Subject: Remote control dinosaur stunt car

Hello,

We sell toys online, and we want a 1:16 remote control stunt car shaped like a crouching dinosaur, with a handset shaped like its mask. It is for children from six. We plan on 60,000 sets a year.

It should do 6 km/h on a hard floor and spin on the spot. At the press of a button it must rear up on end, and stay up until the child drops it again. It has to clear 8 mm door strips and work 15 m away in sunlight. Hair and carpet fluff must not stop it.

We want 0.4 hours of driving per charge. It must charge on the USB lead we already stock, which is for 6.4 V packs with an XT30 plug.

Broken and bulky parcels cost us most. The car has to go into a tray 380 x 185 x 130 mm inside, and the handset into a pocket 110 x 120 x 50 mm, without the customer having to build anything. In use, the handset should still be at least 100 mm across for two hands. Car and handset together may weigh 850 g with batteries. Both should survive a fall from a 700 mm table, and the parts that stick out get knocked first. A child may also fall on the car.

It must pass EN 71-1 and EN 62115, so children can't get at batteries without a tool.

We need it at 16 euros a set from the factory, moulds apart. The maker is a toy moulder who assembles by hand. His moulds take two side slides at most, and he has no ultrasonic welding.

Can you send us a design?

Regards,
Product manager

---

**What rearing up costs**

At 1:16, a 4.3 m car comes out near 270 mm long. Adding up the pieces gives about 660 g for the car. I place its centre of gravity 40 mm ahead of the rear axle and 49 mm above the floor; both are estimates until one is weighed. Lifting the nose then takes 0.66 x 9.81 x 0.040 = 0.26 N m about the rear axle. From standstill the tyres need a friction of 40/49 = 0.82.

A separate lifting arm would need its own motor and gears, which 16 euros won't carry. The drive's reaction torque does the job instead. The car first runs backwards, then gets full drive forwards, so the reversal of the wheels' spin should help to lift the nose. That is to be tested.

**Two driven wheels, and front wheels that slide**

A steered front axle at 30 degrees of lock would turn on a radius of 149/tan 30 = 258 mm, so it can't spin on the spot. Each rear wheel therefore has its own motor.

The front wheels run free and must slip sideways in a spin. They carry 6.5 x 40/149 = 1.7 N. With rubber at a friction of 0.8 they would resist with 1.7 x 0.8 x 149 = 203 N mm, and the rear tyres can only give 4.7 x 0.8 x 68.5 = 258 N mm. Smooth ABS at about 0.3 resists with some 76 N mm, so the front wheels are bare ABS, 51 mm across.

**One gear ratio for speed and stunt**

The motor is a 280 can: 6 V, 9,500 rpm, 13 mN m at stall. With 80% gear efficiency, two of them lift the nose only above a ratio of 0.26/(2 x 0.013 x 0.8) = 12.5. At its 2 mN m working load the motor turns at about 8,040 rpm, and a 92 mm tyre then needs a ratio under 23 for 6 km/h. A single 4.5:1 stage fails the lift.

Two stages of 4.5 give 20.25. That is 0.42 N m at stall from the pair and 6.9 km/h at working load. The teeth are module 0.6. Acetal pinion and output gear run against a PA6 compound gear.

The motors lie 27 mm behind the axle. The same distance ahead, their 84 g would move the centre of gravity 7 mm forwards and raise the friction needed to 0.96. The compound gear sits below the line from axle to motor; above it, its teeth would reach 75.5 mm from the floor, over the chassis's 68 mm side wall.

The output shafts run in greased plain bores. At stall the outer bore carries about 15 N, or 0.3 MPa, so ball bearings would be money spent for nothing. A closed housing is there to keep out hair and fluff.

**Standing on the tail**

The car balances at 86 degrees. A prop that stopped it earlier would let it fall back on its wheels. The tail stops it at 98.5 degrees, with the centre of gravity 9 mm behind the axle. Everything else at the stern clears the floor by 5 mm.

A fixed tail would make the car 197 mm high, against a tray of 130 mm. So the tail folds back on a 3 mm steel pin, and the car packs at 336 x 164 x 116 mm. The floor pushes the upright tail against its stop, so no latch is needed. Two O-rings, squeezed from 2 to 1.6 mm, hold it where the hand leaves it. Its tip is hollow TPE: it takes the landing and is safer to fall on.

**A head that gives way**

The head sticks out furthest, so it nods up to 25 degrees on two stepped screws when it is pushed down. On four wheels the chin meets the floor after 14. A 13.8 N spring, 18.5 mm ahead of the pivot, lifts it back with 255 N mm. Two chassis ribs catch the jaw right beside the spring, so the hinge carries little of the preload. The spring's lower seat is on the cross member, which also holds the front axles, the shoulders and two skids.

**Pack, wiring and cut-offs**

The charging lead fixes a 6.4 V pack, which means two lithium iron phosphate cells. 700 mAh over 0.4 h allows an average of 1.75 A. The controller limits the two motors to 5.4 A together, and the pack gives 7 A.

The pack lies low, beneath the rear axle. It lifts out on its 70 mm lead and unplugs from the board's XT30 socket. Motors and lamp have keyed plugs. The controller stops a stalled motor after a second, and each motor has a resettable fuse. Infrared would struggle in sunlight, so the link is 2.4 GHz radio.

**A handset for two hands**

The mask narrows to 44 mm below the sticks, just where the hands hold it. Two fixed cheek grips there, 22 mm wide and 12 mm off the mask, make the handset 112 mm across and 98 mm high, which fits the 110 x 120 mm pocket sideways. Folding grips would need balls, springs and pivots, and the pocket doesn't call for them. The fixed ones are moulded in one with the back shell, and two ribs tie each to the cell bay. They can't fold away from a knock on the side, so the handset's 700 mm fall must be tried with them.

Each stick drives one wheel, and a shoulder button starts the stunt. Sticks and buttons stop on the shells after pushing their switches in 1.3 of 2 mm, so a hard push never bottoms a switch. Two AAA cells feed it.

**Moulds and materials**

At 60,000 sets a year, injection moulding suits all the plastic pieces. The shells are ABS, because it is tough and takes both paint and solvent cement. Walls are mostly 1.5 to 2 mm. Lenses and teeth are tinted PC, tyres and tail tip TPE.

Body, chassis, skull and cross member use two slides each, the maker's limit. Without welding, closed pieces such as the tail halves are screwed, and bosses entering wells locate them. Only the crest and the exhausts are sprayed. The stub axles are cold-headed steel. Motors, pack, screws, pins and switches are bought.

**Assembly and service**

The brass insert and a foam pad for the pack go into the chassis first, then the motors under one cover. Gears, housings and rear wheels follow, then board, exhausts, the finished body, the head, and the cross member with arms and front wheels. The pack goes in last. The gear housings hold down the motor cover, so they come off before it. The pack door has two hooks and one captive M3 screw in a brass insert, since it is opened for every charge. The cell door has two captive screws.

**Check against the brief**

- 1:16 scale: met, 267 mm long on its wheels.
- Car tray: met, 336 x 164 x 116 mm with the tail folded, nothing to build.
- Handset: met, 112 x 98 x 44 mm, both in its pocket and in use.
- 850 g: met on estimate. The piece-by-piece sum is about 760 g.
- 6 km/h: met by calculation, 6.9 km/h.
- Spinning on the spot: met by the layout; the front wheels' slip is to be tested on carpet.
- Rearing up: missed by calculation. The torque is enough, 0.42 against 0.26 N m. Grip is the weak point, and a dusty floor may defeat it. The lift takes 0.82 and the rubber is reckoned at 0.8, so before release the tyres need a softer TPE with more grip. Its grade has to be found by trial, on dusty floors too; it may wear faster and gather fluff.
- Staying up: met by calculation, 12.5 degrees past balance. Dropping it again: met by calculation. Both sticks pulled back tip it forwards at a friction of 9/85 = 0.11, as its centre of gravity is then 85 mm up.
- 8 mm strips: met by the layout, with 9 mm under the skids and the claw tips. Claws 4 mm longer would cover more of the front wheels, but they would hang 5 mm above the floor ahead of them and could catch a square edge.
- 0.4 h and 15 m: to be tested.
- Charging lead: met, 6.4 V and XT30.
- Hair and fluff: the gears are enclosed but the bores have no seals. To be tested.
- 700 mm fall: to be tested. It brings 4.5 J, and the head's spring takes only about 0.14 J, so the shells bear the rest.
- Falling on the car: the tail tip is soft; to be tested with EN 71-1.
- EN 71-1 and EN 62115: to be tested. Both battery doors need a screwdriver.
- Two slides, no welding: met.
- 16 euros: not costed. Pieces and hand assembly have to be priced with the maker before release. Plain bores, a stunt without its own motor and little paint serve it.

The motors have no speed sensors, so the car may drift a little off a straight line.

The model doesn't have the softer tyre TPE yet.

design.py (build123d, millimetres) builds the pieces and their assembly, and ends with product, the parts list, where each made piece names the folder of its shop programs. Its other words: bodies: what moves as one, the first standing still; joins: how the copies of a body hold; joints: a tree, each at 0 in the pose drawn; stops: copies that meet at the end of a range; couples: gears, screws, belts and cables; followers: pushed along until they touch; rolls: how it runs on the floor; rocks: how it rocks; springs: their two ends; cables: drawn only; order: each copy with the way it comes from, and how far; show: about six seconds of the product at work; along: threaded on before the wire is fixed; beside: lies by the product; window: a spring in windows of both bodies; yearly: how many are made in a year; spec: the ratings, loads, sizes and flows of such a product; drives: what moves each axis. Part 1 of 4:

FILE: design.py
"""Radio-controlled dinosaur stunt car, 1:16, with its mask-shaped handset.

x points to the car's left, y to its rear, z up. The car's shells share one origin, on the floor under the rear axle;
wheels, gears, arms and the handset's pieces are built about their own axes.
"""

import math
from functools import cache

from build123d import *


# ---- mouldings and screws
WALL = 1.8
THIN = 1.5
DRAFT, PIN_DRAFT = 0.8, 0.6
FAR = 300
SIDES = (1, -1)
SEAM_W, SEAM_DEPTH, ETCH = 0.8, 0.25, 0.2  # engraved panel lines; those across a mould's pull are only ETCH deep
SCREW_D, PILOT_D, CLEAR_D, BOSS_D, WELL_D = 2.6, 2.1, 2.9, 5.4, 6.2  # tapping screws in cored bosses
PRESS, TIGHT, BOND = 0.08, 0.05, 0.1  # interference on a moulded spigot and on a steel part; play of a glued seat
PIN_D, PIN_BORE = 3, 3.2  # the tail's hinge pin
LIP_H, SKIRT, LIP_PLAY, COLLAR_H, SPIGOT_H = 1.5, 0.9, 0.1, 2, 1.2  # lapped seams, and how far a boss enters the post or well that it is screwed to
RING_BORE, RING_CORD, RING_GAP = 5, 2, 1.6  # O-rings 5 x 2 as friction washers, squeezed 20%

# ---- axes
REAR_R, FRONT_R, WHEELBASE = 46, 25.5, 149
NOD_Y, NOD_Z, NOD = -154, 47, 25
TAIL_Y, TAIL_Z, TAIL_FOLD = 22, 104.5, 90
SPLIT_Z = 52  # the seam between chassis and body
# The car balances on its rear axle at 86 degrees and comes to rest on its tail at REARED. All else at the rear lies 5 mm inside the tyres' circle or ahead of STERN, 5 mm over the floor.
REARED, STERN = 98.5, ((40.5, SPLIT_Z), (34.7, 90.4))

# ---- body: half sections from the centre line down the left side, nose first
BODY = dict(smooth=(0, 1, 2, 4, 5, 6), breaks=(3, 4, 7), rows=(
    ((0, -161.4, 67), (5, -161.4, 66.6), (10, -161.4, 64.5), (13.5, -161.5, 62), (15.5, -161.6, 59), (17, -161.8, 55.5), (18, -162, 52), (19, -162.3, 44)),
    ((0, -148, 74.5), (6, -148, 74), (12, -148, 71.5), (17, -148, 67.5), (20, -148, 63.5), (22, -148, 58), (23, -148, 52), (23.8, -148, 44)),
    ((0, -132, 79), (8, -131, 78.5), (16, -130, 76), (23, -130, 72), (26.5, -130, 67.5), (28.6, -130, 60), (29.4, -130, 52), (30, -130, 44)),
    ((0, -112.5, 84.5), (11, -108.5, 84.5), (21, -103.5, 84.2), (28, -99.5, 83.5), (31.5, -99, 77), (34, -99, 66), (35, -99, 52), (35.4, -99, 44)),
    ((0, -106, 96), (9, -101.5, 97.3), (18, -96, 98.3), (23.7, -92.5, 98.3), (30.8, -92, 82), (34.6, -92, 67), (35.7, -92, 52), (36.1, -92, 44)),
    ((0, -70, 106), (9, -69, 105.8), (18, -68, 104.6), (24, -68, 102.3), (33, -68, 85), (36.8, -68, 68), (37.7, -68, 52), (38.1, -68, 44)),
    ((0, -38, 106.3), (9, -38, 106.1), (18, -38, 105), (25, -38, 103), (34.5, -38, 87), (37.4, -38, 69), (38, -38, 52), (38.3, -38, 44)),
    ((0, -14, 104.2), (9, -14, 104), (18, -14, 103.3), (25, -14, 101.6), (35.5, -14, 89), (37.5, -14, 70), (38, -14, 52), (38.3, -14, 44)),
    ((0, 8, 97.5), (10, 8, 97.4), (20, 8, 97), (30, 8, 96), (36, 8, 87), (37.5, 8, 70), (38, 8, 52), (38.3, 8, 44)),
    ((0, 26, 93.5), (10, 26, 93.4), (20, 26, 93), (30, 26, 92), (36, 26, 83.5), (37.5, 26, 69), (38, 26, 52), (38.3, 26, 44)),
    ((0, 34.7, 90.4), (10, 34.7, 90.3), (20, 34.8, 89.9), (30, 35, 88.6), (35.8, 36.1, 81), (37.4, 38.2, 67.2), (38, 40.5, 52), (38.3, 41.7, 44))))
SCOOP = dict(breaks=(1, 2), rows=(
    ((0, -134.5, 85), (3, -134.5, 85), (7, -136, 72)), ((0, -120, 90), (4.5, -120, 90), (10.5, -120, 76)),
    ((0, -116, 89), (4.5, -116, 89), (10.5, -116, 77)), ((0, -111, 86), (4, -111, 86), (9, -109, 78))))
RIDGE = dict(breaks=(1, 2), rows=(
    ((0, -105.5, 97.6), (2.2, -105.5, 97.6), (6, -107, 94.6)), ((0, -85, 107.2), (2.8, -85, 107.2), (11, -85, 98)),
    ((0, -70, 108.4), (8.5, -70, 108.4), (15, -70, 101)), ((0, -24, 108), (10, -24, 108), (16, -18, 101))))
RIDGE_ROOM = dict(breaks=(1, 2), rows=(  # the core under the ridge and its two rails
    ((0, -102, 97.2), (1.4, -102, 97.2), (5, -102.3, 93)), ((0, -84.6, 105.4), (2, -84.6, 105.4), (9.6, -84.6, 96.9)),
    ((0, -70, 106.6), (7.7, -70, 106.6), (13.8, -70, 99.7)), ((0, -25, 106.2), (9.2, -25, 106.2), (14.8, -19.6, 99.7))))
CHANNEL = ((0, -78), (3, -77.5), (6.5, -68), (7.5, -8))  # the trough between the roof's two rails, in plan
CHANNEL_Z = 105.4
WINDSCREEN = ((-118, 85.5), (-99.6, 85), (-95.2, 95.6), (-107.8, 92.6), (-118, 92.6))
SCREEN_POST = 3
SIDE_WINDOW = ((-92.5, 83.5), (-87, 94.5), (-58, 100.3), (-35, 99.5), (-31, 94), (-46, 85.5), (-68, 79.5))
CANOPY = ((-140, 115), (-140, 74), (-111, 78.4), (-88, 75), (-78, 71), (-60, 77), (-40, 84), (-14, 94), (-13, 115))
CANOPY_PLAN = ((0, -137.4), (7.6, -137), (13.4, -115.6), (26, -110.6), (45, -110), (45, 0), (0, 0))
CANOPY_STEP = 0.6
DIMPLE_X, DIMPLE_Y, DIMPLE_Z, DIMPLE_D = 16.3, -73.5, 103.5, 7
CAP_Y, CAP_Z, CAP_D, CAP_X, CAP_SEAT, CAP_PEG, CAP_LEAN = -82.5, 74.5, 16.5, 41, 36.6, 6, 12  # the round side caps
FLANK_SEAMS = (((-137.4, 54.2), (-137.4, 63), (-142.4, 66.6)), ((-125, 54.2), (-125, 66.8), (-131.8, 70.3), (-142.4, 66.8), (-159, 61.4)),
               ((-110.5, 54.2), (-110.5, 70), (-119.6, 74.3)), ((-95.5, 54.2), (-95.5, 72.8), (-109.6, 75.9)))
HOOD_SEAMS = (((24.6, -119), (20.5, -123.7), (10.4, -131.8), (8.6, -132.8)), ((28.8, -110.8), (23.6, -115.8), (12.4, -121.2)), ((10.2, -131), (6.9, -141.8), (4.4, -152)))  # in plan
FLANK_PANELS = ((-134, 58), (-120, 61), (-105, 64))  # small engraved rectangles
PANEL_L, PANEL_H = 5, 7
ROOF_SEAMS = (((8.5, -89), (11.5, -64), (12.5, -30), (21, -28), (28, -31.6)), ((8.5, -89), (16, -82), (22.6, -68.6), (26, -65)), ((11.5, -64), (22.6, -68.6)),
              ((12, -46), (18.6, -46), (18.6, -28.6)))
DECK_VENTS = ((21, 10), (27, 11))
VENT_W, VENT_L, VENT_DEPTH = 2.2, 10, 0.7
PILLAR_SLOT = ((-25, 98.5), (-22, 98.5), (-20, 93.5), (-23, 93))
LUG_W, LUG_R, LUG_RIDGE = 13.6, 7.4, 0.8  # the tail's hinge block, ridged like the tail
LUG_CHEEKS = 2.2  # its cheeks are so many walls thick, since the rearing car lands on the tail

# ---- fender: rows from its front foot over the wheel to its rear end, each from the body outwards
FENDER = dict(mirrored=False, breaks=(1, 4), rows=(
    ((38.4, -40, 22), (38.4, -67.5, 22), (50, -63.5, 22), (62, -59.5, 22), (73.5, -55.5, 22), (77, -48, 22), (77.6, -40, 22)),
    ((39.2, -30, 45), (39, -66.5, 58), (49, -62.5, 57), (61, -58.5, 57), (72.5, -54.5, 58), (76, -48, 55), (77.2, -30, 45)),
    ((39.2, -18, 45), (39.5, -56, 78), (53, -43, 81), (63, -44, 81), (72.6, -43.5, 82), (75.6, -38, 76), (77.2, -18, 45)),
    ((39.2, -9, 45), (39.8, -31, 90), (56, -21, 97), (68, -22, 96.4), (73.4, -22, 93.6), (75.4, -20, 88), (77.2, -9, 45)),
    ((39.2, 2, 45), (40, 3, 94.5), (57, 5, 104), (69, 5, 102), (73.6, 5, 98), (75.3, 5, 92), (77.2, 2, 45)),
    ((39.2, 12, 45), (39.8, 26, 90), (57, 29, 97), (68, 29, 95), (73.5, 27, 91), (75.4, 24, 86), (77.2, 12, 45)),
    ((39.2, 20, 45), (39.6, 44, 77), (57, 47, 80), (68, 46.5, 79), (73.6, 44, 77), (75.7, 40, 73), (77.2, 20, 45)),
    ((39.2, 28, 44), (39.2, 54, 50), (57, 56, 50.5), (68, 55.5, 50.4), (74.4, 53, 49.8), (77, 48, 48.6), (77.4, 28, 44))))
ARCH_R, FENDER_FOOT, FENDER_END, FLARE_W, FLARE_T = 48.5, 31, 80, 2.8, 0.5
FENDER_PANEL, PANEL_ETCH = ((-46, 57.6), (-54, 57.6), (-54.4, 40), (-53, 38.6), (-46, 38.6)), 0.12  # outlined so lightly that it strips from the mould
FENDER_INNER, FENDER_STEP = ((-47, FENDER_FOOT), (-31, FENDER_END)), 46  # the lower edge of its inner wall
TAB_X, TAB_YS, TAB_W, TAB_T = 30.5, (-18, 12), 12, 2  # the fender's screw tabs
TEE_Y, TEE_NECK, TEE_HEAD, TEE_XS, TEE_Z = -54, 11, 17, (32.4, 35.4), 48.8  # its front hooks into a notch of the chassis

# ---- head
SKULL = dict(smooth=(0, 1, 2, 3), breaks=(2, 3, 4), rows=(
    ((0, -198.6, 68.4), (2.2, -198.6, 67.8), (3.8, -198.7, 65.5), (4.8, -198.8, 61.5), (6.2, -199, 55), (7.4, -199.6, 28)),
    ((0, -192, 74), (4.5, -192, 71.8), (8.3, -192, 68), (11.8, -192, 63), (15.6, -192, 54), (16.8, -192, 28)),
    ((0, -179, 78.5), (6, -179, 75.6), (12.2, -179, 70.8), (17.6, -179, 65.5), (21, -179, 55), (21.8, -179, 28)),
    ((0, -174, 79.8), (6.5, -174, 77.2), (13.3, -174, 72.6), (20.2, -174.5, 66.8), (24, -173, 56), (25.3, -173, 28)),
    ((0, -168, 81), (7, -168, 78.8), (14.3, -168, 74.4), (22, -168, 68), (26.8, -169, 57), (28, -169, 28)),
    ((0, -150, 83.5), (7.5, -150, 82.3), (16, -150, 78.5), (24, -150, 70.5), (29.2, -150, 57), (30.4, -150, 28)),
    ((0, -134, 84.5), (8, -134, 83.5), (17.5, -134, 80), (26, -134, 72), (31, -134, 57), (32.2, -134, 28))))
JAW_Z = 40  # the skull stands on the jaw here
SKULL_EDGE = ((-210, 95), (-149.3, 95), (-149.3, 81), (-152, 79), (-161, 75.5), (-166, 73), (-164, 70), (-170.5, 66), (-169, 61), (-159, 65), (-154, 62.3),
              (-143.5, 62), (-141, 55), (-143, 46), (-151, 38), (-161, 34.6), (-167.6, 34.6), (-167.7, JAW_Z), (-210, JAW_Z))
CHEEK_FRAME, CHEEK_STEP = ((-177, 67.6), (-178.2, 59), (-174.2, 54.4), (-175, 30), (-135, 30), (-135, 67.6)), 0.6  # the cheeks stand proud of the face
CHEEK_RECESS = ((-158.6, 46.6), (-156.6, 43.4), (-151.6, 43.2), (-149.8, 46), (-150.4, 54.4), (-154.4, 53.8))  # the hinge's screw lies in it
EYE_SOCKET, SOCKET_DEPTH = ((-195, 55.8), (-189, 54.6), (-183.6, 59.6), (-183.6, 64.6), (-195, 62)), 0.5
EYE_Y, EYE_Z, EYE_D, EYE_IN, EYE_OUT = -190.5, 59.3, 8, 8, 17.2
JAW = dict(breaks=(1, 2, 3), rows=(
    ((0, -219.6, 29), (11, -219.6, 29), (12.4, -219.8, 27.6), (14, -222.4, 8)), ((0, -216, 30.2), (13.2, -216, 30.2), (14.8, -216.3, 28.6), (17, -219, 8)),
    ((0, -186.5, JAW_Z), (20.6, -186.5, JAW_Z), (22.6, -186.5, 37.8), (24.4, -190, 8)), ((0, -174, JAW_Z), (24.6, -174, JAW_Z), (25.8, -174, 38.8), (26.8, -174, 8)),
    ((0, -162, JAW_Z), (29, -162, JAW_Z), (30.2, -162, 38.8), (31.2, -162, 8))))
JAW_EDGE = ((-230, 15), (-190, 16), (-184, 23), (-176, 23.5), (-174.5, 31), (-168.3, 34.6), (-168, 45))
CHIN_GROOVES, CHIN_DEPTH = ((0, 2.6), (7, 1.6), (-7, 1.6)), 0.5  # the grooves run out over the lip
MOUTH = ((-219.6, 29), (-186.5, JAW_Z))  # the slope of the jaw's deck
TEETH_T = 2.6
TEETH = ((0, -218.6), (8.8, -218.6), (13.7, -214.4), (18.7, -195), (20.2, -190), (18.3, -190), (16.9, -192.4), (7.2, -200), (0, -200))
SNOUT = dict(smooth=(0,), breaks=(1, 2), rows=(
    ((0, -218.6, 44), (6.5, -218.6, 43.4), (8.6, -218.9, 39.5), (9.4, -219.9, 24)), ((0, -215, 47.2), (11.6, -214.5, 43.6), (14, -214, 39.5), (14.7, -215.5, 24)),
    ((0, -202.5, 56.6), (14.6, -197, 55), (18.8, -195, 50.5), (19.6, -195, 24)), ((0, -168, 65), (23.6, -168, 63.5), (27.8, -168, 58), (28.6, -168, 24))))
SNOUT_EDGE = ((-219.6, 31.8), (-187.5, 42.5), (-185, 48), (-181, 49.3), (-178, 49.4), (-176.5, 53), (-160, 53))
SNOUT_TOP = ((-205, 70), (-204, 57.2), (-190, 53.4), (-181, 58), (-176.2, 52.9), (-160, 52.9), (-160, 70))
SNOUT_NOTCH = ((0, -199.7), (7.2, -199.7), (16.7, -192.2), (20.2, -186.4), (21.7, -179.4), (25.6, -172), (25.6, -160))  # in plan, round the skull
NOSE_PLATE = ((0, -216.6), (4.6, -216.2), (8, -206.8), (12, -204.2), (14.2, -196), (0, -196))
SNOUT_PLATE = ((-211.8, 30), (-209.8, 40.6), (-191, 50.4), (-187, 52), (-170, 52), (-170, 30))  # the side plates stand proud
NOSTRIL, NOSTRIL_LINE = ((6, 39.3), (11.5, 39.3), (13, 41.4), (11, 40.9), (6, 40.9)), ((6.5, 39.6), (6, 30))
BROW_EDGE = ((-204, 57.4), (-196.6, 55.6), (-195.4, 61.4), (-191.2, 63.8), (-190, 65.4), (-182.2, 67.4))
BROW_FRONT = -200.6
CREST_EDGE = ((-215, 57.4), (-201.2, 57.4), (-195, 63.6), (-194, 66.3), (-187, 69.3), (-183.3, 71.2), (-181.6, 68.6), (-160, 74))
CREST_PLAN = ((0, -168), (3.5, -168.5), (7, -171), (9, -176.5), (12.5, -176.5), (15.5, -170), (18, -165.5), (23, -166.5), (26, -215), (0, -215))
VISOR = dict(smooth=(2,), rows=(
    ((0, -203.2, 71.6), (2.2, -203.2, 71.6), (2.5, -203.7, 65), (2.7, -205, 50)), ((0, -200, 76), (2.3, -200, 75.8), (7.4, -200, 68.6), (8.8, -200.4, 50)),
    ((0, -194, 80), (2.4, -194, 79.6), (12.8, -194, 70.2), (15.2, -194, 50)), ((0, -186, 82.6), (2.4, -186, 82.2), (17.2, -186, 73), (21.4, -186, 50))))
VISOR_PLAN = ((0, -196.6), (2.4, -196.6), (7, -194), (7.6, -197), (10, -195.6), (10.4, -192.4), (13, -188.6), (17, -190.6), (17, -215), (0, -215))
VISOR_WALL, VISOR_CORE = 1.4, ((0, -198.1), (7.6, -198.4), (11.4, -196.4), (11.8, -193.6), (13.4, -191.4), (15.6, -192.4), (15.6, -215), (0, -215))
BROW_IN, BROW_OFF, CREST_IN, CREST_OFF, BROW_RIM = 0.2, 1.3, 1.5, 2.8, 3.6  # layers above the skull's skin
FIN = dict(rows=(((0, -198, 75.2), (1.8, -198, 75.2), (4, -198, 69)), ((0, -185, 81.8), (1.9, -185, 81.8), (7, -185, 75)),
                 ((0, -169.6, 85.4), (1.9, -169.6, 85.4), (7.5, -168.8, 78))))
HORN = dict(mirrored=False, rows=(((13, -183, 70), (14, -183, 73), (18, -183, 71.5), (19.6, -183, 66)), ((13, -175, 71), (14, -175, 76.5), (19, -175, 74.5), (21, -175, 66)),
                                  ((15, -165, 72), (16, -166, 77.6), (20, -166, 76.3), (22.6, -164, 66))))

PIVOT_PAD_X, PIVOT_END = 26, 25.75  # the head's hinge
# The head gives way to a knock, and a spring lifts it back against its stop: 13.8 N on 18.5 mm, 255 N mm
HEAD_SPRING = dict(outer=9, wire=0.9, coils=9, fitted=23, free=34.5)
NECK_Y, NECK_Z, PEG_D, PEG_H = -172.5, NOD_Z - HEAD_SPRING["fitted"], 6.8, 2.5  # the spring's lower seat, and the pegs in its ends
NECK_ROOM, NECK_W = ((-160, 30), (-160, NOD_Z), (-177.6, NOD_Z), (-184.6, JAW_Z - WALL), (-184.6, 30)), 10.6  # the spring's room in the jaw
STEP_D, STEP_L, STEP_THREAD, STEP_HEAD_D, STEP_HEAD_H = 4, 2, 7, 6.5, 1.5  # its stepped screws
CATCH_X, CATCH_Y, CATCH_T = 8.8, -171, 2
JAW_POST_X, JAW_POST_Y, JAW_POST_Z = 10.5, -177, 54
SNOUT_SCREW_Y, SNOUT_SCREW_Z = -209, 33.8
CREST_SCREW_Y, CREST_SCREW_Z = -185, 71

# ---- arms: rows of (angle above the axle's front, radius); each section is (half width, depth below that radius)
ARM_X, ARM_PULL = 59.5, 42
ARM_ROWS = ((2, 42), (26, 43.4), (42, 43), (58, 41), (80, 38.4), (102, 35.6), (122, 32.4))
ARM_SECTION = ((0, 0), (6, 0.6), (10.4, 3.6), (12.1, 9.5), (13.4, 25))
ARM_EDGE = ((6, 70), (15, 41.5), (13, 33), (39, 29.6), (58, 30), (74, 31), (95, 28.8), (114, 29), (124.6, 70))  # (angle, radius)
ARM_NOTCHES = (((5.4, -22), (5.6, -18.6), (8.6, -15.6), (10.2, -19), (10.2, -22)), ((-2.9, -22), (-2.8, -18.2), (0, -15.8), (2.8, -18.2), (2.9, -22)))  # where the claws come out
ARM_SEAM, ARM_PANEL = 9, (0, -1, 9, 12)
ARM_CHEVRON = ((0, 19.6), (3.8, 19.2), (7.6, 13.6), (8, 17), (5, 21.6), (0, 23.2))
CLAW_PITCH, CLAW_W = 8.3, 5.4
CLAW = ((28, 38.5), (17, 40.6), (4, 42.4), (-10, 38.8), (-25, 34.8), (-39, 32.7))  # its back, (angle, radius)
CLAW_IN, CLAW_PLATE, CLAW_SETBACK = 28.6, 29.6, 2
SHOULDER_R, SHOULDER_LEAN, SHOULDER_D = 26, 10, 17  # from the axle to the shoulder barrel
SHOULDER_IN, SHOULDER_OUT, SHOULDER_SEAT, STRUT_W, STRUT_IN, FOOT_D = 36, 43, 40.6, 12, 38, 14.5
KEY_L, KEY_W = 14, 2.4  # the cross that clocks the arm on its shoulder

# ---- tail: rows of (z, front ridge y, widest y, rear y, half width)
TAIL = ((92, 10.6, 21, 30, 18), (122, 12.2, 24.6, 30.4, 15.2), (154, 13.6, 24.6, 30, 11), (186, 12, 18.8, 22.6, 5.4), (194.4, 11.8, 16.2, 18.8, 3.2), (197, 13.2, 15, 16, 1.2))
TAIL_ROOT, TAIL_HEEL, NOTCH_W, NOTCH_Z = 97, 7.5, 14.2, 112.4
TAIL_BAND, TIP_Z, TIP_BAND = 124, 152, 172  # seams round the tail; above TIP_Z it is soft, so that a child may fall on it
TIP_PLUG, TIP_NECK_X, TIP_NECK_H = 6, 7, 2.4  # the halves close on two notches in the plug of the tip
TIP_CORE = ((TIP_Z - TIP_PLUG, 22.4, 5.2, 4.4), (186, 19.5, 1.3, 1.1))  # (z, y, half width, half depth) of its hollow
TAIL_FOOT = ((6, 102), (15, 100.6), (15, 96))  # the line round each foot, seen from the front
TAIL_SCREWS, TAIL_PIN_L = ((25.4, 120), (24.6, 139)), 24

# ---- exhausts: each pipe is (root x, root y, outlet x, outlet y)
PIPES = ((36.3, -89, 77, -82.3), (34.6, -103, 71.5, -95.7), (32.8, -114.5, 66, -107.7))
PIPE_LINE = ((26, 52), (39, 52), (43, 50), (49, 44.6), (56, 39.4), (63, 36.8), (70, 36.3), (90, 36.3))  # (x, z) of the middle pipe's axis
PIPE_RISE, PIPE_TURN, PIPE_ROOT_D, PIPE_END_D = 0.1, -20, 5.6, 11.6  # each pipe lies higher than the one ahead by this slope
OUTLET_D, OUTLET_L, OUTLET_BORE = 13.4, 4.2, 10.4
STUB_PIPE_Y = -125
PIPE_TAB_X, PIPE_TAB_YS, PIPE_FOOT, PIPE_FOOT_Z = 26, (-110.5, -90), (-118, -85), 48.4  # the foot lies in a notch of the chassis
TAB_TOP = SPLIT_Z - 0.1

# ---- wheels, by their distance from the car's middle
TYRE_IN, TYRE_OUT, TYRE_T, TYRE_LIP, TYRE_RIBS, RIB_H = 55, 82, 2.2, 35.5, 96, 0.9
TYRE_STRETCH = 0.022  # a tyre's bore is moulded this share under its rim
RIM_IN, RIM_OUT, RIM_WEB, RIM_HUB_D, RIM_SEAT, RIM_RIBS = 56.6, 79.8, 76, 12.6, 69, 6
FRONT_IN, FRONT_OUT, FRONT_LIP, FRONT_WEB, FRONT_HUB_D, FRONT_SEAT = 50.5, 70.5, 21, 66.4, 7.6, 63
REAR_HOOK_R, FRONT_HOOK_R, HOOK_W, HOOK_T, HOOK_L, BARB = 31, 15, 8, 1.3, 7, 0.6  # two snap hooks hold each disc
AXLE_D, AXLE_L, AXLE_HEAD_D, AXLE_HEAD_H, AXLE_KNURL, END_FLOAT = 4, 38, 6.5, 1.3, 10, 0.3  # a front wheel and the head have that float at each end

# ---- rear drives: two spur stages of 4.5 each; the motor lies behind the axle, over the pack, and the idler below the two
MODULE, PINION_Z, WHEEL_Z, IDLER_Z, OUTPUT_Z, SHIFT, BACKLASH = 0.6, 10, 45, 12, 54, 0.4, 0.1
MOTOR_Y, MOTOR_Z = 27, 54
FIRST_CENTRES, SECOND_CENTRES = MODULE * (PINION_Z + WHEEL_Z) / 2 + BACKLASH, MODULE * (IDLER_Z + OUTPUT_Z) / 2 + BACKLASH
MOTOR_REACH = math.hypot(MOTOR_Y, MOTOR_Z - REAR_R)
TO_IDLER = math.degrees(math.acos(MOTOR_Y / MOTOR_REACH) - math.acos((MOTOR_REACH**2 + SECOND_CENTRES**2 - FIRST_CENTRES**2) / (2 * MOTOR_REACH * SECOND_CENTRES)))
IDLER_Y, IDLER_DROP = SECOND_CENTRES * math.cos(math.radians(TO_IDLER)), -SECOND_CENTRES * math.sin(math.radians(TO_IDLER))
RATIO = WHEEL_Z / PINION_Z * OUTPUT_Z / IDLER_Z
MOTOR_X, MOTOR_D, MOTOR_FLATS, MOTOR_L, MOTOR_CAP, MOTOR_TABS = 35.6, 24.2, 18.3, 30.8, 6, 3.5  # 280 can motor
MOTOR_BOSS, MOTOR_BOSS_H, MOTOR_SHAFT, MOTOR_SHAFT_L = 8, 2, 2, 10
SHAFT_END, PINION_CAP_D, PINION_CAP = MOTOR_X + MOTOR_SHAFT_L, 4.4, 1.2  # the pinion is pressed on until its blind bore meets the shaft's end
MOTOR_RPM, MOTOR_RATED, MOTOR_STALL, GEAR_EFFICIENCY = 9500, 0.002, 0.013, 0.8
PINION_X, WHEEL_X, OUTPUT_X, GEARS_END = (38.8, 44), (39.3, 43.3), (44.3, 49.3), 49.8
JOURNAL_D, JOURNAL_IN, STUB_D, STUB_HEX, RUN = 6, 36.5, 9, 7.6, 0.2
GEAR_PIN_D, GEAR_PIN_L, GEAR_PIN_X = 2, 16, 36.9
HOUSING = ((-27, -5), (-5, -27), (23.6, -27), (35.6, -13), (35.6, 6), (33.6, 20.3), (-8, 20.3), (-27, 5))
HOUSING_R, HOUSING_FLOOR, HOUSING_BEARING = 5, 50.6, 55.4
HOUSING_SCREWS = ((-21.2, 0), (15, 15.2), (1, -21.6))

# ---- chassis
SIDE_X, FLOOR_Z, NOSE_Z, GEAR_WALL_Z, TUB = 38, 16, 31, 68, 2
PLAN = ((18, -162), (23, -148), (29.4, -130), (32.9, -114), (35, -99), (37.7, -68), (SIDE_X, -38), (SIDE_X, STERN[0][0]))
KEEL = ((-162, SPLIT_Z), (-158.5, NOSE_Z), (-140.6, NOSE_Z), (-134, FLOOR_Z), (27.5, FLOOR_Z), (36, 27), (40.3, 40), STERN[0])
SHEER = ((-31, SPLIT_Z), (-27, GEAR_WALL_Z), (34.2, GEAR_WALL_Z), (36.4, SPLIT_Z))  # the side walls rise behind the gears
LAP_GAP = (-60, 30)  # between these y the seam has no lip: the fenders' hooks and the raised walls key it
BAY_Y, BAY_L, BAY_W, BAY_H = -14, 76, 39, 22
PACK_Y, PACK_L, PACK_W, PACK_H, PACK_PLAY = -2.8, 52, 34, 18, 0.6  # that play at each end and side
PAD_L, PAD_W, PAD_R, PAD_T = 30, 20, 2, 6  # foam over the pack, squeezed by a third; it takes up 0.5 more or less
SOCKET_Y, SOCKET_L, SOCKET_W, SOCKET_H, SOCKET_PITCH, PLUG_GRIP = -53.2, 9.1, 10.2, 5.2, 5, 10  # XT30 socket, by its mouth, and the sleeved grip of its plug
KEEPER_D, KEEPER_T = 6, 0.5  # washers that keep the screws in their doors
DOOR_SCREW_Y, DOOR_SCREW_D, DOOR_SCREW_L, INSERT_D, INSERT_L = -57, 3, 6, 4, 4  # M3 in a brass insert, since the door is opened for each charge
DOOR_HOOK_X, DOOR_HOOK_Y, DOOR_HOOK_W, DOOR_SLIDE = 24.7, 18.4, 4.4, 3  # a door's two hooks slide so far over the floor, and fit one way round only
BODY_POSTS = ((14, -123, 58), (27.5, -3, 78))  # x, y and height of the screw wells
COVER_SCREW_X, COVER_SCREW_Y, CRADLE_XS = 16, 12, (12, 29)
COVER_Z = MOTOR_Z + MOTOR_D / 2
# The teeth push each motor upwards. A finger of the cover lies on its boss, and a spur on the finger under the gear housing's top wall holds it there
SPUR_W, SPUR_L, SPUR_H, SPUR_LEAD, SPUR_DRAFT = 2.2, 2.4, 4.5, 0.5, 3
SPUR_Z = REAR_R + max(z for _, z in HOUSING) - THIN - 0.03
BOARD_Y, BOARD_L, BOARD_W, BOARD_T, BOARD_Z, BOARD_SCREW_X = -82, 55, 44, 1.6, 26.2, 17.5
PACK_PINS, PACK_PIN_HOLE = BOARD_Y - SOCKET_Y + 13.1, 1.9  # on the board, ahead of the XT30's mouth
XH, PH = dict(pitch=2.5, ends=4.9, wide=5.8, high=7), dict(pitch=2, ends=3.9, wide=4.5, high=6)  # JST sockets; a plug stands PLUG_PROUD out of each
MOTOR_SOCKET_X, MOTOR_SOCKET_Y, LAMP_SOCKET_Y, PLUG_PROUD, SWITCH_HOLE = 14, -59.5, -105.5, 2.5, 1.6
SWITCH_L, SWITCH_W, SWITCH_H, SWITCH_PITCH, LEVER, LEVER_W, SWITCH_TRAVEL = 12.7, 6.9, 8, 4.7, 4, 3, 4
LAMP_Y, LAMP_Z, LAMP_D = -158.4, 50.4, 3
BEAM_Y, BEAM_W, BEAM_Z, BEAM_SCREW_X, FOOT_Z, SKID_D = -WHEELBASE, 14, 16, 9, 9, 11.4  # the front cross member
DOWEL_X, DOWEL_D = 16.5, 4  # two pegs square it to the chassis
SPIGOT, BEAM_BORE_IN, NOD_STOP_X = 8, FRONT_SEAT + END_FLOAT - AXLE_L, 27.6  # each axle is pressed in to the floor of its bore
GLASS_Z, GLASS_TOP, GLASS_T, GLASS_SEAT, GLASS_SCREWS = 78.5, 101.4, 1.2, 95.5, (-62, -38)  # the window insert
GLASS_PLAN = ((0, -112.4), (40, -93), (40, -25))

# ---- handset: x to the right, y up from the chin, z out of its face; outlines are right halves
MASK = ((0, 0), (7.6, 0), (8.4, 2.6), (12, 2), (17, 4.6), (20.6, 7.6), (21.8, 30.6), (28.5, 36.5), (32, 45.5), (40.5, 53), (48, 87.6), (46.6, 90.4), (38.5, 91.4), (36.4, 88),
        (28, 92), (19, 94.6), (9.5, 96.1), (0, 96.5))
FACE_Z, BACK_Z, RELIEF, MASK_WALL = 11, -19, 1.4, 2
FOREHEAD = ((0, 66.5), (31, 80), (33.2, 88.4), (27.6, 91.2), (18.8, 93.8), (9.4, 95.3), (0, 95.7))
BADGE = ((0, 77), (13, 84.4), (7, 87.2), (0, 88))
NOSE = ((0, 21), (5.3, 21), (6, 45.5), (9, 67), (0, 63.6))
CHEEKS = ((0, 13.6), (9.4, 13.6), (10, 3.4), (12, 3), (16.4, 5.4), (17.5, 31.6), (9, 37.6), (8.4, 18), (0, 18))
CHIN = ((0, 0.8), (6.8, 0.8), (6.4, 10.6), (0, 10.6))
TEMPLE = ((10.4, 47.5), (32, 47.5), (39.6, 53.6), (47, 87.4), (46, 89.5), (39, 90.3), (33.6, 77.6), (12.6, 68.4))
HAND_EYE = ((10.4, 44.6), (10.4, 40.6), (19.6, 35), (26.6, 40.4), (28, 44.6))
STICK_X, STICK_Y, STICK_TRAVEL, STEM, COLLAR_D, COLLAR_Z, STICK_CAP_D, STICK_CAP_H = 30.3, 61, 4, 5, 21, 16, 24, 5
SLASH, SLASH_PITCH = ((-6, -4), (6, 0), (6, 4), (-6, 0)), 8
STICK_SPRING = dict(outer=4, wire=0.4, coils=10, fitted=12, free=17.5)  # 2.6 N at rest, under sticks and buttons alike
SPRING_D, SPRING_L, SPRING_IN, SPRING_Z = STICK_SPRING["outer"], STICK_SPRING["fitted"], 7.6, 4.2
SLIDER_W, SLIDER_L, SLIDER_T, STEM_Z, EAR_W, EAR_IN = 8, 30, 2.1, 6.2, 4, 15.5  # the ear works the stick's two switches
# Side-push detector switches close after 0.5 mm and have 2 mm in all. The shells stop each control when it has pushed its switch in by KEY_PUSH
KEY_BODY, KEY_PLUNGER, KEY_PROUD, KEY_STROKE, KEY_PUSH = (4, 4.6, 2), (1.6, 1.2), 2.2, 2, 1.3
GRIP = ((34.6, 45), (56, 13.6), (56, 10.6), (50.6, 0.4), (48.6, 0.4), (34.2, 19), (35.4, 24), (33, 27.4), (32.4, 35))
GRIP_FLOOR, GRIP_TOP = -7.5, 9
GRIP_ARM = ((22.2, 32.6), (33.6, 27.6), (34.4, 33.2), (27.6, 38.1))  # it ends in the back shell's wall, and its top lies level with the seam
GRIP_ARM_CORE = ((25.4, 33), (32.2, 30), (32.5, 32.4), (27.8, 35.9))
GRIP_RIBS = (((22.4, 33.3), (12, 37.9)), ((27, 37.6), (12, 48.4)))  # inside the shell, they tie the arm to the cell bay
BUTTON = ((21, 90), (30, 86), (37.8, 86.6), (37.8, 94), (35, 95.6), (24, 98), (21, 97))
BUTTON_FOOT = ((18, 90.6), (25, 85.8), (37.7, 85.8), (37.7, 87.2), (30, 87.5), (21.4, 91), (20.6, 91.8), (18, 92.5))
BUTTON_X, BUTTON_Y, BUTTON_FLOOR, BUTTON_TOP, BUTTON_TRAVEL = 29.4, BUTTON_FOOT[1][1], -5, 5, 1.5
ROD_W, ROD_H, ROD_END, ROD_HEAD, BUTTON_KEY_X = 4.2, 4.8, 69.5, 2, 31  # a rod under the board guides each button, and its cross head stops it
HAND_BOARD = ((0, 36), (12, 36), (15, 41.6), (27.4, 41.6), (30, 47), (34.6, 52.6), (34.6, 83.6), (0, 83.6))
HAND_BOARD_Z, HAND_BOARD_SCREWS, HAND_SOCKET_Y = 0.3, ((8.8, 55), (13.4, 78.6)), 79.4
CASE_SCREWS = ((38.2, 79), (16.2, 11.5))
CELL_D, CELL_L, CELL_X, CELL_Y, CELL_Z = 10.3, 44.3, 5.5, 30.5, -13.4  # AAA cells, IEC R03
CELL_BAY_L, CELL_BAY_W, CELL_BAY_TOP, CELL_DOOR_X, CELL_DOOR_Y, CELL_HOOK_X, CELL_HOOK_Y = 50, 22, -7.8, 16.2, 19.4, 16.2, 57
CONTACT_W, CONTACT_T, CONTACT_TAB = 8, 1, 3
SPEAKER_Y, SPEAKER_D, SPEAKER_H, GRILLE_D, GRILLE_PITCH = 71.4, 28, 5, 3, 4.6
HAND_SWITCH_Y, DISH = 90.2, 2.2  # the power switch slides across, sunk in a dish where no finger rests
HANDSET_AT, HANDSET_TURN, HANDSET_LEAN = (-194, -16, 103), 44, 5


def turned(radius, angle):
    return radius * math.cos(math.radians(angle)), radius * math.sin(math.radians(angle))


def slope(angle):
    return math.tan(math.radians(angle))


def both_sides(half):
    """A whole outline from its half on +x."""
    return (*half, *((-p[0], *p[1:]) for p in half[::-1] if p[0]))


def outline(points, plane=Plane.XY):
    """A closed polygon as a face that looks along the plane's normal."""
    area = sum(a[0] * b[1] - a[1] * b[0] for a, b in zip(points, (*points[1:], points[0])))
    return Face(Wire.make_polygon([plane.from_local_coords(p) for p in (points if area > 0 else points[::-1])]))


def beside(points, by, closed=True):
    """The line that runs at a distance to the left of the given one."""
    points, out = [Vector(p) for p in points], []
    for k, p in enumerate(points):
        ways = [(b - a).normalized() for a, b, there in ((points[k - 1], p, k or closed), (p, points[(k + 1) % len(points)], k + 1 < len(points) or closed)) if there]
        middle = (ways[0] + ways[-1]).normalized()
        out.append((p.X - middle.Y * by / middle.dot(ways[0]), p.Y + middle.X * by / middle.dot(ways[0])))
    return out


def inside(points, by):
    area = sum(a[0] * b[1] - a[1] * b[0] for a, b in zip(points, (*points[1:], points[0])))
    return beside(points, math.copysign(1, area) * by)


def ribbon(line, width=SEAM_W):
    return (*beside(line, width / 2, False), *beside(line, -width / 2, False)[::-1])


def oblong(x, y, length, width):
    return ((x - length / 2, y - width / 2), (x + length / 2, y - width / 2), (x + length / 2, y + width / 2), (x - length / 2, y + width / 2))


def prism(points, start, end, draft=0.0, plane=Plane.XY):
    """The outline drawn from start to end along the plane's normal; with draft it narrows on its way."""
    if not draft:
        return Solid.extrude(outline(points, plane.offset(start)), plane.z_dir * (end - start))
    low = [plane.from_local_coords((*p, start)) for p in points]
    high = [plane.from_local_coords((*p, end)) for p in inside(points, abs(end - start) * slope(draft))]
    sides = [(low[k - 1], low[k], high[k], high[k - 1]) for k in range(len(low))]
    return Solid(Shell([Face(Wire.make_polygon(corners)) for corners in (low, high, *sides)]))


def across(points, start=-FAR, end=FAR, draft=0.0):
    """A side view (y, z), drawn along x."""
    return prism(points, start, end, draft, Plane.YZ)


def under(line):
    """All that lies below a line of the side view."""
    return across(((-FAR, line[0][1]), *line, (FAR, line[-1][1]), (FAR, -FAR), (-FAR, -FAR)))


def post(u, v, d, start, end, draft=DRAFT, plane=Plane.XY):
    """A round boss or core pin, d across at start; with draft it narrows towards its end."""
    seat = Plane(plane.from_local_coords((u, v, start)), z_dir=plane.z_dir * (end - start))
    high = abs(end - start)
    return Solid.make_cone(d / 2, d / 2 - high * slope(draft), high, seat) if draft else Solid.make_cylinder(d / 2, high, seat)


def stud(y, z, d, start, end, draft=DRAFT):
    """A post along x."""
    return post(y, z, d, start, end, draft, Plane.YZ)


def pilot(u, v, start, end, plane=Plane.XY):
    """A tapping screw's cored hole, with a lead-in."""
    return post(u, v, PILOT_D + 0.07, start, end, PIN_DRAFT, plane).fuse(post(u, v, SCREW_D + 0.2, start, start + math.copysign(0.5, end - start), 45, plane))


def hollow_peg(x, y, d, root, tip):
    """A cored peg that points down, with a lead-in, to be cemented into a hole of d."""
    return post(x, y, d - BOND, root, tip + 0.5, 0).fuse(post(x, y, d - BOND, tip + 0.5, tip, 30)).cut(post(x, y, d - 2.4, tip, root))


def inset(rings, wall):
    """The points of a loft's sections, each moved inwards until all faces that meet there lie one wall further in."""
    count, last = len(rings[0]), len(rings) - 1
    middles = [sum(ring, Vector()) / count for ring in rings]
    fans = [sum(((a - m).cross(b - m) for a, b in zip(ring, ring[1:] + ring[:1])), Vector()).normalized() for ring, m in zip(rings, middles)]
    hand = math.copysign(1, fans[0].dot(middles[1] - middles[0]))
    moved = []
    for i, ring in enumerate(rings):
        moved.append([])
        for j, p in enumerate(ring):
            normals = [(rings[i + a][j] - p).cross(ring[(j + b) % count] - p).normalized() * (a * b * hand) for a in SIDES if 0 <= i + a <= last for b in SIDES]
            normals += [fans[i] * (hand if i == 0 else -hand)] * (2 if i in (0, last) else 0)
            u, v, w = (sum((n * n.dot(axis) for n in normals), axis * 0.03) for axis in (Vector(1, 0, 0), Vector(0, 1, 0), Vector(0, 0, 1)))
            push = sum(normals, Vector()) * wall
            moved[-1].append(p + Vector(push.dot(v.cross(w)), push.dot(w.cross(u)), push.dot(u.cross(v))) / u.dot(v.cross(w)))
    for i in (0, last):
        middle = sum(moved[i], Vector()) / count
        moved[i] = [p - fans[i] * (p - middle).dot(fans[i]) for p in moved[i]]
    return moved


@cache
def lofted(wall, rows, smooth=(), breaks=(), mirrored=True):
    rings = inset([[Vector(p) for p in (both_sides(row) if mirrored else row)] for row in rows], wall)
    count = len(rings[0])
    corners = [j for j in range(count) if (min(j, count - j) if mirrored else j) not in smooth]
    steps = [sum((ring[(j + 1) % count] - ring[j]).length for ring in rings) for j in range(count)]
    sections = []
    for ring in rings:
        edges = []
        for a, b in zip(corners, (*corners[1:], corners[0] + count)):
            points = [ring[j % count] for j in range(a, b + 1)]
            run = [sum(steps[k % count] for k in range(a, j)) for j in range(a, b + 1)]
            edges.append(Edge.make_spline(points, parameters=[s / run[-1] for s in run]) if b > a + 1 else Edge.make_line(*points))
        sections.append(Wire(edges))
    ends = (0, *breaks, len(rings) - 1)
    faces = [face for a, b in zip(ends, ends[1:]) for face in Shell.make_loft(sections[a:b + 1]).faces()]
    return Solid(Shell([Face(sections[0]), *faces, Face(sections[-1])]))


def skin(form, wall=0.0):
    """A solid lofted through the form's rows, one wall inside their surface.
    It is creased along the points that aren't "smooth", and across the rows named in "breaks"."""
    return lofted(wall, **form)


def shallow(tools, floor):
    """What the tools have outside floor: cutters for panel lines and recesses that follow a curved face."""
    return [solid for tool in tools for solid in tool.cut(floor).solids()]


def left_and_right(shapes):
    return [*shapes, *(shape.mirror(Plane.YZ) for shape in shapes)]


def lathe(profile):
    """A closed profile of (radius, z), revolved about z."""
    return Solid.revolve(outline(profile, Plane.XZ), 360, Axis.Z)


# ================================================================ body
def lug_outline(x, inset):
    """The side view of the tail's hinge block; its back stays where it is, since the folded tail rests on it."""
    r, middle = LUG_R - inset, TAIL_Y + (x > 0) * LUG_RIDGE
    crown = [(x, middle + turned(r, a)[0], TAIL_Z + turned(r, a)[1]) for a in (3, 90, 177)]
    corners = [crown[2], *((x, middle + s * (r + 1), 86 - 3 * inset) for s in (-1, 1)), crown[0]]
    return Wire([Edge.make_three_point_arc(*crown), *(Edge.make_line(a, b) for a, b in zip(corners, corners[1:]))])


def tail_lug(wall=0.0):
    """The hinge block that stands in the tail's notch."""
    half = Solid.make_loft([lug_outline(0, wall), lug_outline(LUG_W / 2 + 0.4, wall + LUG_RIDGE)], ruled=True)
    with BuildPart() as lug:
        add(left_and_right([half]))
        add(prism(oblong(0, TAIL_Y, LUG_W - 2 * wall * LUG_CHEEKS + 2 * (TAIL_Z - 78) * slope(PIN_DRAFT), 40), 78, 115, PIN_DRAFT), mode=Mode.INTERSECT)
    return lug.part


def body_room(wall):
    """What the core forms: the inside of the hull, the scoop, the roof's ridge and the tail's lug."""
    with BuildPart() as room:
        add([skin(BODY, wall), skin(SCOOP, wall), skin(RIDGE_ROOM, wall - WALL), tail_lug(wall)])
        add(prism(inside(both_sides(CHANNEL), -THIN), CHANNEL_Z - wall, 115, -10), mode=Mode.SUBTRACT)
    return room.part


def gear_wall_gap():
    """The notch in the flank that takes the chassis's raised side wall."""
    return across(inside(((SHEER[0][0] - 1, SPLIT_Z - 4), *SHEER[1:3], (SHEER[3][0] + 0.6, SPLIT_Z - 4)), -0.3), 30, 45)


def lap(wall, top, short=0.0):
    """The overlap of body and chassis round nose and stern, one wall inside the body's skin."""
    band = across(oblong(0, (SPLIT_Z - 1 + top) / 2, 2 * FAR, top - SPLIT_Z + 1))
    return (skin(BODY, wall) & band).cut(prism(oblong(0, sum(LAP_GAP) / 2, 100, LAP_GAP[1] - LAP_GAP[0] + 2 * short), SPLIT_Z - 2, top + 1)).solids()


def body_bosses():
    """(x, y, z of its face) of the bosses that hang from the roof's left half."""
    return [*BODY_POSTS, *((TAB_X, y, FENDER_END + TAB_T) for y in TAB_YS), *((0, y, GLASS_SEAT) for y in GLASS_SCREWS)]


def make_body():
    """Its left half is detailed, and then mirrored."""
    flank = [across(ribbon(line), 5, 45) for line in FLANK_SEAMS] + [across(oblong(y, z, PANEL_L, PANEL_H), 5, 45) for y, z in FLANK_PANELS]
    hood = [prism(ribbon(line), 72, 95) for line in HOOD_SEAMS]
    roof = [*(prism(ribbon(line), 98, 115) for line in ROOF_SEAMS), across(PILLAR_SLOT, 20, 45)]
    vents = [prism(oblong(x, y, VENT_W, VENT_L), 90, 105) for x, y in DECK_VENTS]
    with BuildPart() as canopy:
        add(skin(BODY, -CANOPY_STEP))
        add(across(CANOPY) & prism(both_sides(CANOPY_PLAN), 60, 120), mode=Mode.INTERSECT)
        add(shallow(roof, skin(BODY, ETCH - CANOPY_STEP)), mode=Mode.SUBTRACT)
    with BuildPart() as bosses:
        add([post(x, y, BOSS_D, z, 110, -PIN_DRAFT) for x, y, z in body_bosses()])
        add(skin(BODY, 1.1), mode=Mode.INTERSECT)
        add(prism(both_sides(CHANNEL), CHANNEL_Z - 1, 115), mode=Mode.SUBTRACT)
        add([pilot(x, y, z, z + (8.4 if x == 0 else 9 if x == TAB_X else 16)) for x, y, z in body_bosses()], mode=Mode.SUBTRACT)
    with BuildPart() as body:
        add(skin(BODY))
        add(shallow(flank, skin(BODY, SEAM_DEPTH + 0.1)) + shallow(vents, skin(BODY, VENT_DEPTH)), mode=Mode.SUBTRACT)
        add(shallow(hood, skin(BODY, ETCH)), mode=Mode.SUBTRACT)
        add(canopy.part)
        add([skin(SCOOP), skin(RIDGE), tail_lug(), stud(CAP_Y, CAP_Z, CAP_PEG + 3, CAP_SEAT, 31, -DRAFT)])
        add(prism(oblong(10.4, 17, 5.6, 4.8), TAIL_ROOT - 0.03, 93, -5))  # the upright tail stands on this pad
        add([prism(both_sides(CHANNEL), CHANNEL_Z, 115, -20), post(DIMPLE_X, DIMPLE_Y, DIMPLE_D - 2, DIMPLE_Z, 110, -35)], mode=Mode.SUBTRACT)
        add(body_room(WALL), mode=Mode.SUBTRACT)
        add([under(((0, SPLIT_Z),)), *lap(SKIRT, SPLIT_Z + LIP_H + RUN)], mode=Mode.SUBTRACT)
        openings = [across(WINDSCREEN, SCREEN_POST, 45), across(SIDE_WINDOW, 20, 45), stud(CAP_Y, CAP_Z, CAP_PEG, 25, 45, 0), stud(TAIL_Y, TAIL_Z, PIN_BORE, 1, 10, 0),
                    gear_wall_gap(), *(across(oblong(y, FENDER_END + TAB_T / 2, TAB_W + 1, TAB_T + 0.5), 25, 45) for y in TAB_YS)]
        add(openings, mode=Mode.SUBTRACT)
        add(bosses.part)
        split(bisect_by=Plane.YZ)
        mirror(about=Plane.YZ)
    return body.part


def make_windows():
    plan = both_sides(GLASS_PLAN)
    with BuildPart() as room:
        add(skin(BODY, WALL + 0.15 + GLASS_T))
        add(prism(inside(plan, GLASS_T), GLASS_Z - 1, GLASS_TOP - GLASS_T, 2), mode=Mode.INTERSECT)
        add([post(0, y, BOSS_D + 3.4, GLASS_SEAT - THIN, 110, -1) for y in GLASS_SCREWS], mode=Mode.SUBTRACT)
    with BuildPart() as windows:
        add(skin(BODY, WALL + 0.15))
        add(prism(plan, GLASS_Z, GLASS_TOP, 2), mode=Mode.INTERSECT)
        add(room.part, mode=Mode.SUBTRACT)
        add([post(0, y, BOSS_D + 0.6, GLASS_SEAT, 110, -1) for y in GLASS_SCREWS], mode=Mode.SUBTRACT)
        add([post(0, y, CLEAR_D, 90, 100, 0) for y in GLASS_SCREWS], mode=Mode.SUBTRACT)
    return windows.part


def cap_back():
    """All behind the side cap's rim, which leans like the body's flank."""
    return across(((-30, -20), (30, -20), (30, -0.6 - 30 * slope(CAP_LEAN)), (-30, -0.6 + 30 * slope(CAP_LEAN))), -30, 30)

def make_side_cap():
    r, top = CAP_D / 2, CAP_X - CAP_SEAT
    with BuildPart() as cap:
        with BuildSketch(Plane.XZ):
            Polygon((0, top - 0.8), (r - 3.6, top - 0.8), (r - 3, top), (r - 0.2, top), (r, -4), (r - 1.4, -4), (r - 1.6, top - 2), (0, top - 2), align=None)
        revolve(axis=Axis.Z)
        fillet(cap.edges().filter_by(GeomType.CIRCLE).group_by(Axis.Z)[-1].sort_by(SortBy.RADIUS)[-1], 1.5)
        add(cap_back(), mode=Mode.SUBTRACT)
        add([post(0, 0, CAP_PEG + 1, top - 1.5, 0).cut(post(0, 0, CAP_PEG - 2.5, 0, top - 2)), hollow_peg(0, 0, CAP_PEG, 0, -4)])
    return cap.part


def fender_edge():
    """The room under the fender: the wheel arch outside, and the lower edge of its inner wall."""
    with BuildPart() as room:
        with BuildSketch(Plane.YZ.offset(FENDER_STEP)):
            with BuildLine():
                rear, front = math.sqrt(ARCH_R**2 - (FENDER_END - REAR_R) ** 2), turned(ARCH_R, 176)
                ThreePointArc((rear, FENDER_END), (0, REAR_R + ARCH_R), (front[0], REAR_R + front[1]))
                Polyline((front[0], REAR_R + front[1]), (-ARCH_R - 1.5, FENDER_FOOT), (-ARCH_R - 1.5, 0), (rear, 0), (rear, FENDER_END))
            make_face()
        extrude(amount=FAR - FENDER_STEP)
        add([under(FENDER_INNER), prism(oblong(35, TEE_Y + 4.5, 14, 26), 20, TEE_Z, 1)])
    return room.part


@cache
def make_left_fender():
    lip = [(turned(ARCH_R + FLARE_W, a)[0], REAR_R + turned(ARCH_R + FLARE_W, a)[1]) for a in range(30, 176, 11)]
    panel = [across(ribbon(FENDER_PANEL), 70, 90)]
    with BuildPart() as fender:
        add(skin(FENDER))
        add(shallow(panel, skin(FENDER, PANEL_ETCH)), mode=Mode.SUBTRACT)
        add((skin(FENDER, -FLARE_T) & across((*lip, (-ARCH_R - FLARE_W - 1.2, 28), (0, 28)), 70, 90)).cut(*shallow(panel, skin(FENDER, PANEL_ETCH - FLARE_T))))
        add([prism(oblong(34, y, 14, TAB_W), FENDER_END, FENDER_END + TAB_T, 2) for y in TAB_YS])
        add([prism(oblong(37, TEE_Y, 6, TEE_NECK), TEE_Z, TAB_TOP, PIN_DRAFT), prism(oblong(sum(TEE_XS) / 2, TEE_Y, TEE_XS[1] - TEE_XS[0], TEE_HEAD), TEE_Z, TAB_TOP, PIN_DRAFT)])
        add([skin(FENDER, THIN), fender_edge(), *(post(TAB_X, y, CLEAR_D, 70, 90, 0) for y in TAB_YS)], mode=Mode.SUBTRACT)
        add(across((*STERN, (STERN[1][0] - 3, STERN[1][1] + 19), (70, 110), (70, SPLIT_Z))), mode=Mode.SUBTRACT)
    return fender.part


def mirrored(left):
    with BuildPart() as right:
        add(mirror(left, Plane.YZ, mode=Mode.PRIVATE))
    return right.part


def make_right_fender():
    return mirrored(make_left_fender())


def pipe_z(x, y):
    """The height of the surface that holds the axes of all pipes."""
    (x0, z0), (x1, z1) = next(pair for pair in zip(PIPE_LINE, PIPE_LINE[1:]) if x <= pair[1][0])
    return z0 + (z1 - z0) * (x - x0) / (x1 - x0) + PIPE_RISE * (y - PIPES[1][3 if x > 70 else 1] + (PIPES[1][3] - PIPES[1][1]) * (x > 70))


def pipe_parting(lift=0.0):
    """All below that surface."""
    reach = 60
    points = [(x, PIPES[1][1] - reach, z + lift - PIPE_RISE * reach) for x, z in ((0, PIPE_LINE[0][1]), *PIPE_LINE[1:-1], (120, PIPE_LINE[-1][1]), (120, -20), (0, -20))]
    return Solid.extrude(Face(Wire.make_polygon(points)), (0, 2 * reach, 2 * PIPE_RISE * reach))


def hull_room():
    """What the exhausts leave free for chassis and body."""
    return prism(inside(both_sides(PLAN), -0.95), 70, 20, PIN_DRAFT)


def outlet_place(x, y):
    return Plane((x, y, pipe_z(x, y)), x_dir=(0, 0, -1), z_dir=(*turned(1, PIPE_TURN), 0))


def pipe(root_x, root_y, end_x, end_y, wall=0.0):
    """One exhaust pipe, swelling from its root to its outlet; with a wall, the trough that hollows it from below."""
    start, end, sections = (40, end_x - 3.8, []) if wall else (root_x - 3, end_x - 3.2, [])
    for k in range(9):
        x = start + (end - start) * k / 8
        part = min(max((x - root_x) / (end_x - root_x - 6), 0), 1)
        y = root_y + (end_y + 1 - root_y) * part * part * (3 - 2 * part)
        r = (PIPE_ROOT_D + (PIPE_END_D - PIPE_ROOT_D) * part) / 2 - wall
        z, tall = sum(pipe_z(x + d, y) for d in (-2, 0, 2)) / 3, math.hypot(1, (pipe_z(x + 3, y) - pipe_z(x - 3, y)) / 6) * r
        if wall:
            feet = (x + (0.3 if k == 8 else -0.3 * (k == 0)), z - 12)
            crown = [(x, y - r, z), (x, y - 0.7 * r, z + 0.72 * tall), (x, y, z + tall), (x, y + 0.7 * r, z + 0.72 * tall), (x, y + r, z)]
            crown = [(x + (feet[0] - x) * (z - h) / 12, v, h) for _, v, h in crown]
            legs = [crown[-1], (feet[0], y + r + 0.4, feet[1]), (feet[0], y - r - 0.4, feet[1]), crown[0]]
            sections.append(Wire([Edge.make_spline(crown, parameters=[0, 1, 2, 3, 4]), *(Edge.make_line(a, b) for a, b in zip(legs, legs[1:]))]))
        else:
            sections.append(Wire(Edge.make_ellipse(tall + 0.01, r, Plane((x, y, z), x_dir=(0, 0, -1), z_dir=(1, 0, 0)))))
    return Solid.make_loft(sections)


@cache
def make_left_exhaust():
    r, bore = OUTLET_D / 2, OUTLET_BORE / 2
    outlet = lathe(((0, -0.7), (bore - 0.4, -0.7), (bore, 0), (r - 0.7, -0.1), (r, -0.9), (r, 0.8 - OUTLET_L), (r - 1, -OUTLET_L), (0, -OUTLET_L - 0.3)))
    web = ((28, STUB_PIPE_Y), (37, STUB_PIPE_Y), (50, PIPES[2][1] + 2), (55, PIPES[0][1] + 3), (28, PIPES[0][1]))
    foot = ((PIPE_TAB_X - 3.4, PIPE_FOOT[0]), (36, PIPE_FOOT[0]), (39.5, PIPE_FOOT[1]), (PIPE_TAB_X - 3.4, PIPE_FOOT[1]))
    with BuildPart() as exhaust:
        add((pipe_parting(0.8) - pipe_parting(-0.8)) & prism(web, 20, 70))
        for root_x, root_y, end_x, end_y in PIPES:
            add(pipe(root_x, root_y, end_x, end_y))
            add(outlet_place(end_x, end_y) * outlet)
        with Locations(Plane((28, STUB_PIPE_Y, pipe_z(30, STUB_PIPE_Y)), x_dir=(0, 0, -1), z_dir=(1, 0, 0))):
            Cylinder(PIPE_ROOT_D / 2 - 0.4, 8, align=(Align.CENTER, Align.CENTER, Align.MIN))
            with Locations((0, 0, 8)):
                Cone(PIPE_ROOT_D / 2 - 0.4, 0.8, 2, align=(Align.CENTER, Align.CENTER, Align.MIN))
        add(pipe_parting(0.2) & prism(foot, PIPE_FOOT_Z, 60, PIN_DRAFT))
        add([*(pipe(*row, WALL) for row in PIPES), hull_room()], mode=Mode.SUBTRACT)
        add(prism(foot, PIPE_FOOT_Z, TAB_TOP, PIN_DRAFT) & hull_room())
        add([post(PIPE_TAB_X, y, CLEAR_D, PIPE_FOOT_Z, 60, -PIN_DRAFT) for y in PIPE_TAB_YS], mode=Mode.SUBTRACT)
    return exhaust.part


def make_right_exhaust():
    return mirrored(make_left_exhaust())


# ================================================================ tail
def tail_skin(wall=0.0):
    rows = tuple(((0, front, z), (0.52 * w, front + 0.44 * (wide - front), z), (w, wide, z), (0.62 * w, wide + 0.66 * (rear - wide), z), (0, rear, z)) for z, front, wide, rear,
                 w in TAIL)
    return skin(dict(rows=rows[:-2] if wall > 0.5 else rows, smooth=(1, 3), breaks=() if wall > 0.5 else (3,)), wall)


def tail_root(wall=0.0):
    """The tail's side view at its root: flat where it stands on the deck, and round behind the hinge."""
    heel = [(TAIL_Y + turned(TAIL_HEEL, a)[0], TAIL_Z + turned(TAIL_HEEL, a)[1]) for a in range(-90, -14, 15)]
    return across(inside(((0, TAIL_ROOT), *heel, (31, 108), (45, 120), (45, 220), (0, 220)), wall), 0, 25, PIN_DRAFT)


def tail_notch():
    return across(oblong(TAIL_Y, NOTCH_Z - 20, 60, 40), -1, NOTCH_W / 2, PIN_DRAFT)


@cache
def tail_band(z):
    return shallow([prism(oblong(0, 20, 60, 40), z, z + SEAM_W)], tail_skin(SEAM_DEPTH))


def tip_neck(play):
    """Where a half reaches into the soft tip's plug."""
    return across(oblong(TAIL_Y, TIP_Z - TIP_NECK_H / 2 - play / 2, 40, TIP_NECK_H + play), 20, TIP_NECK_X - play)


@cache
def tail_half():
    with BuildPart() as half:
        add(tail_skin())
        add(tail_band(TAIL_BAND) + shallow([prism(ribbon(TAIL_FOOT), -5, -21, 0, Plane.XZ)], tail_skin(ETCH)), mode=Mode.SUBTRACT)
        add(tail_root(), mode=Mode.INTERSECT)
        add([(tail_skin(THIN) & tail_root(THIN)) - tip_neck(0), tail_notch(), prism(oblong(0, 20, 60, 40), TIP_Z, 200)], mode=Mode.SUBTRACT)
        add(stud(TAIL_Y, TAIL_Z, RING_BORE + 3.4, LUG_W / 2 + RING_GAP, 20, -DRAFT) & tail_skin(0.8))
        add(stud(TAIL_Y, TAIL_Z, RING_BORE, LUG_W / 2 + 0.25, 10, 0))
        add(stud(TAIL_Y, TAIL_Z, PIN_D + 0.15, LUG_W / 2, TAIL_PIN_L / 2 + 0.2, PIN_DRAFT), mode=Mode.SUBTRACT)
    return half.part


def make_left_tail():
    with BuildPart() as half:
        add(tail_half())
        add([stud(y, z, BOSS_D, -SPIGOT_H, 20, -PIN_DRAFT) & tail_skin(0.8) for y, z in TAIL_SCREWS])
        add([pilot(y, z, -SPIGOT_H, 7.2, Plane.YZ) for y, z in TAIL_SCREWS], mode=Mode.SUBTRACT)
    return half.part
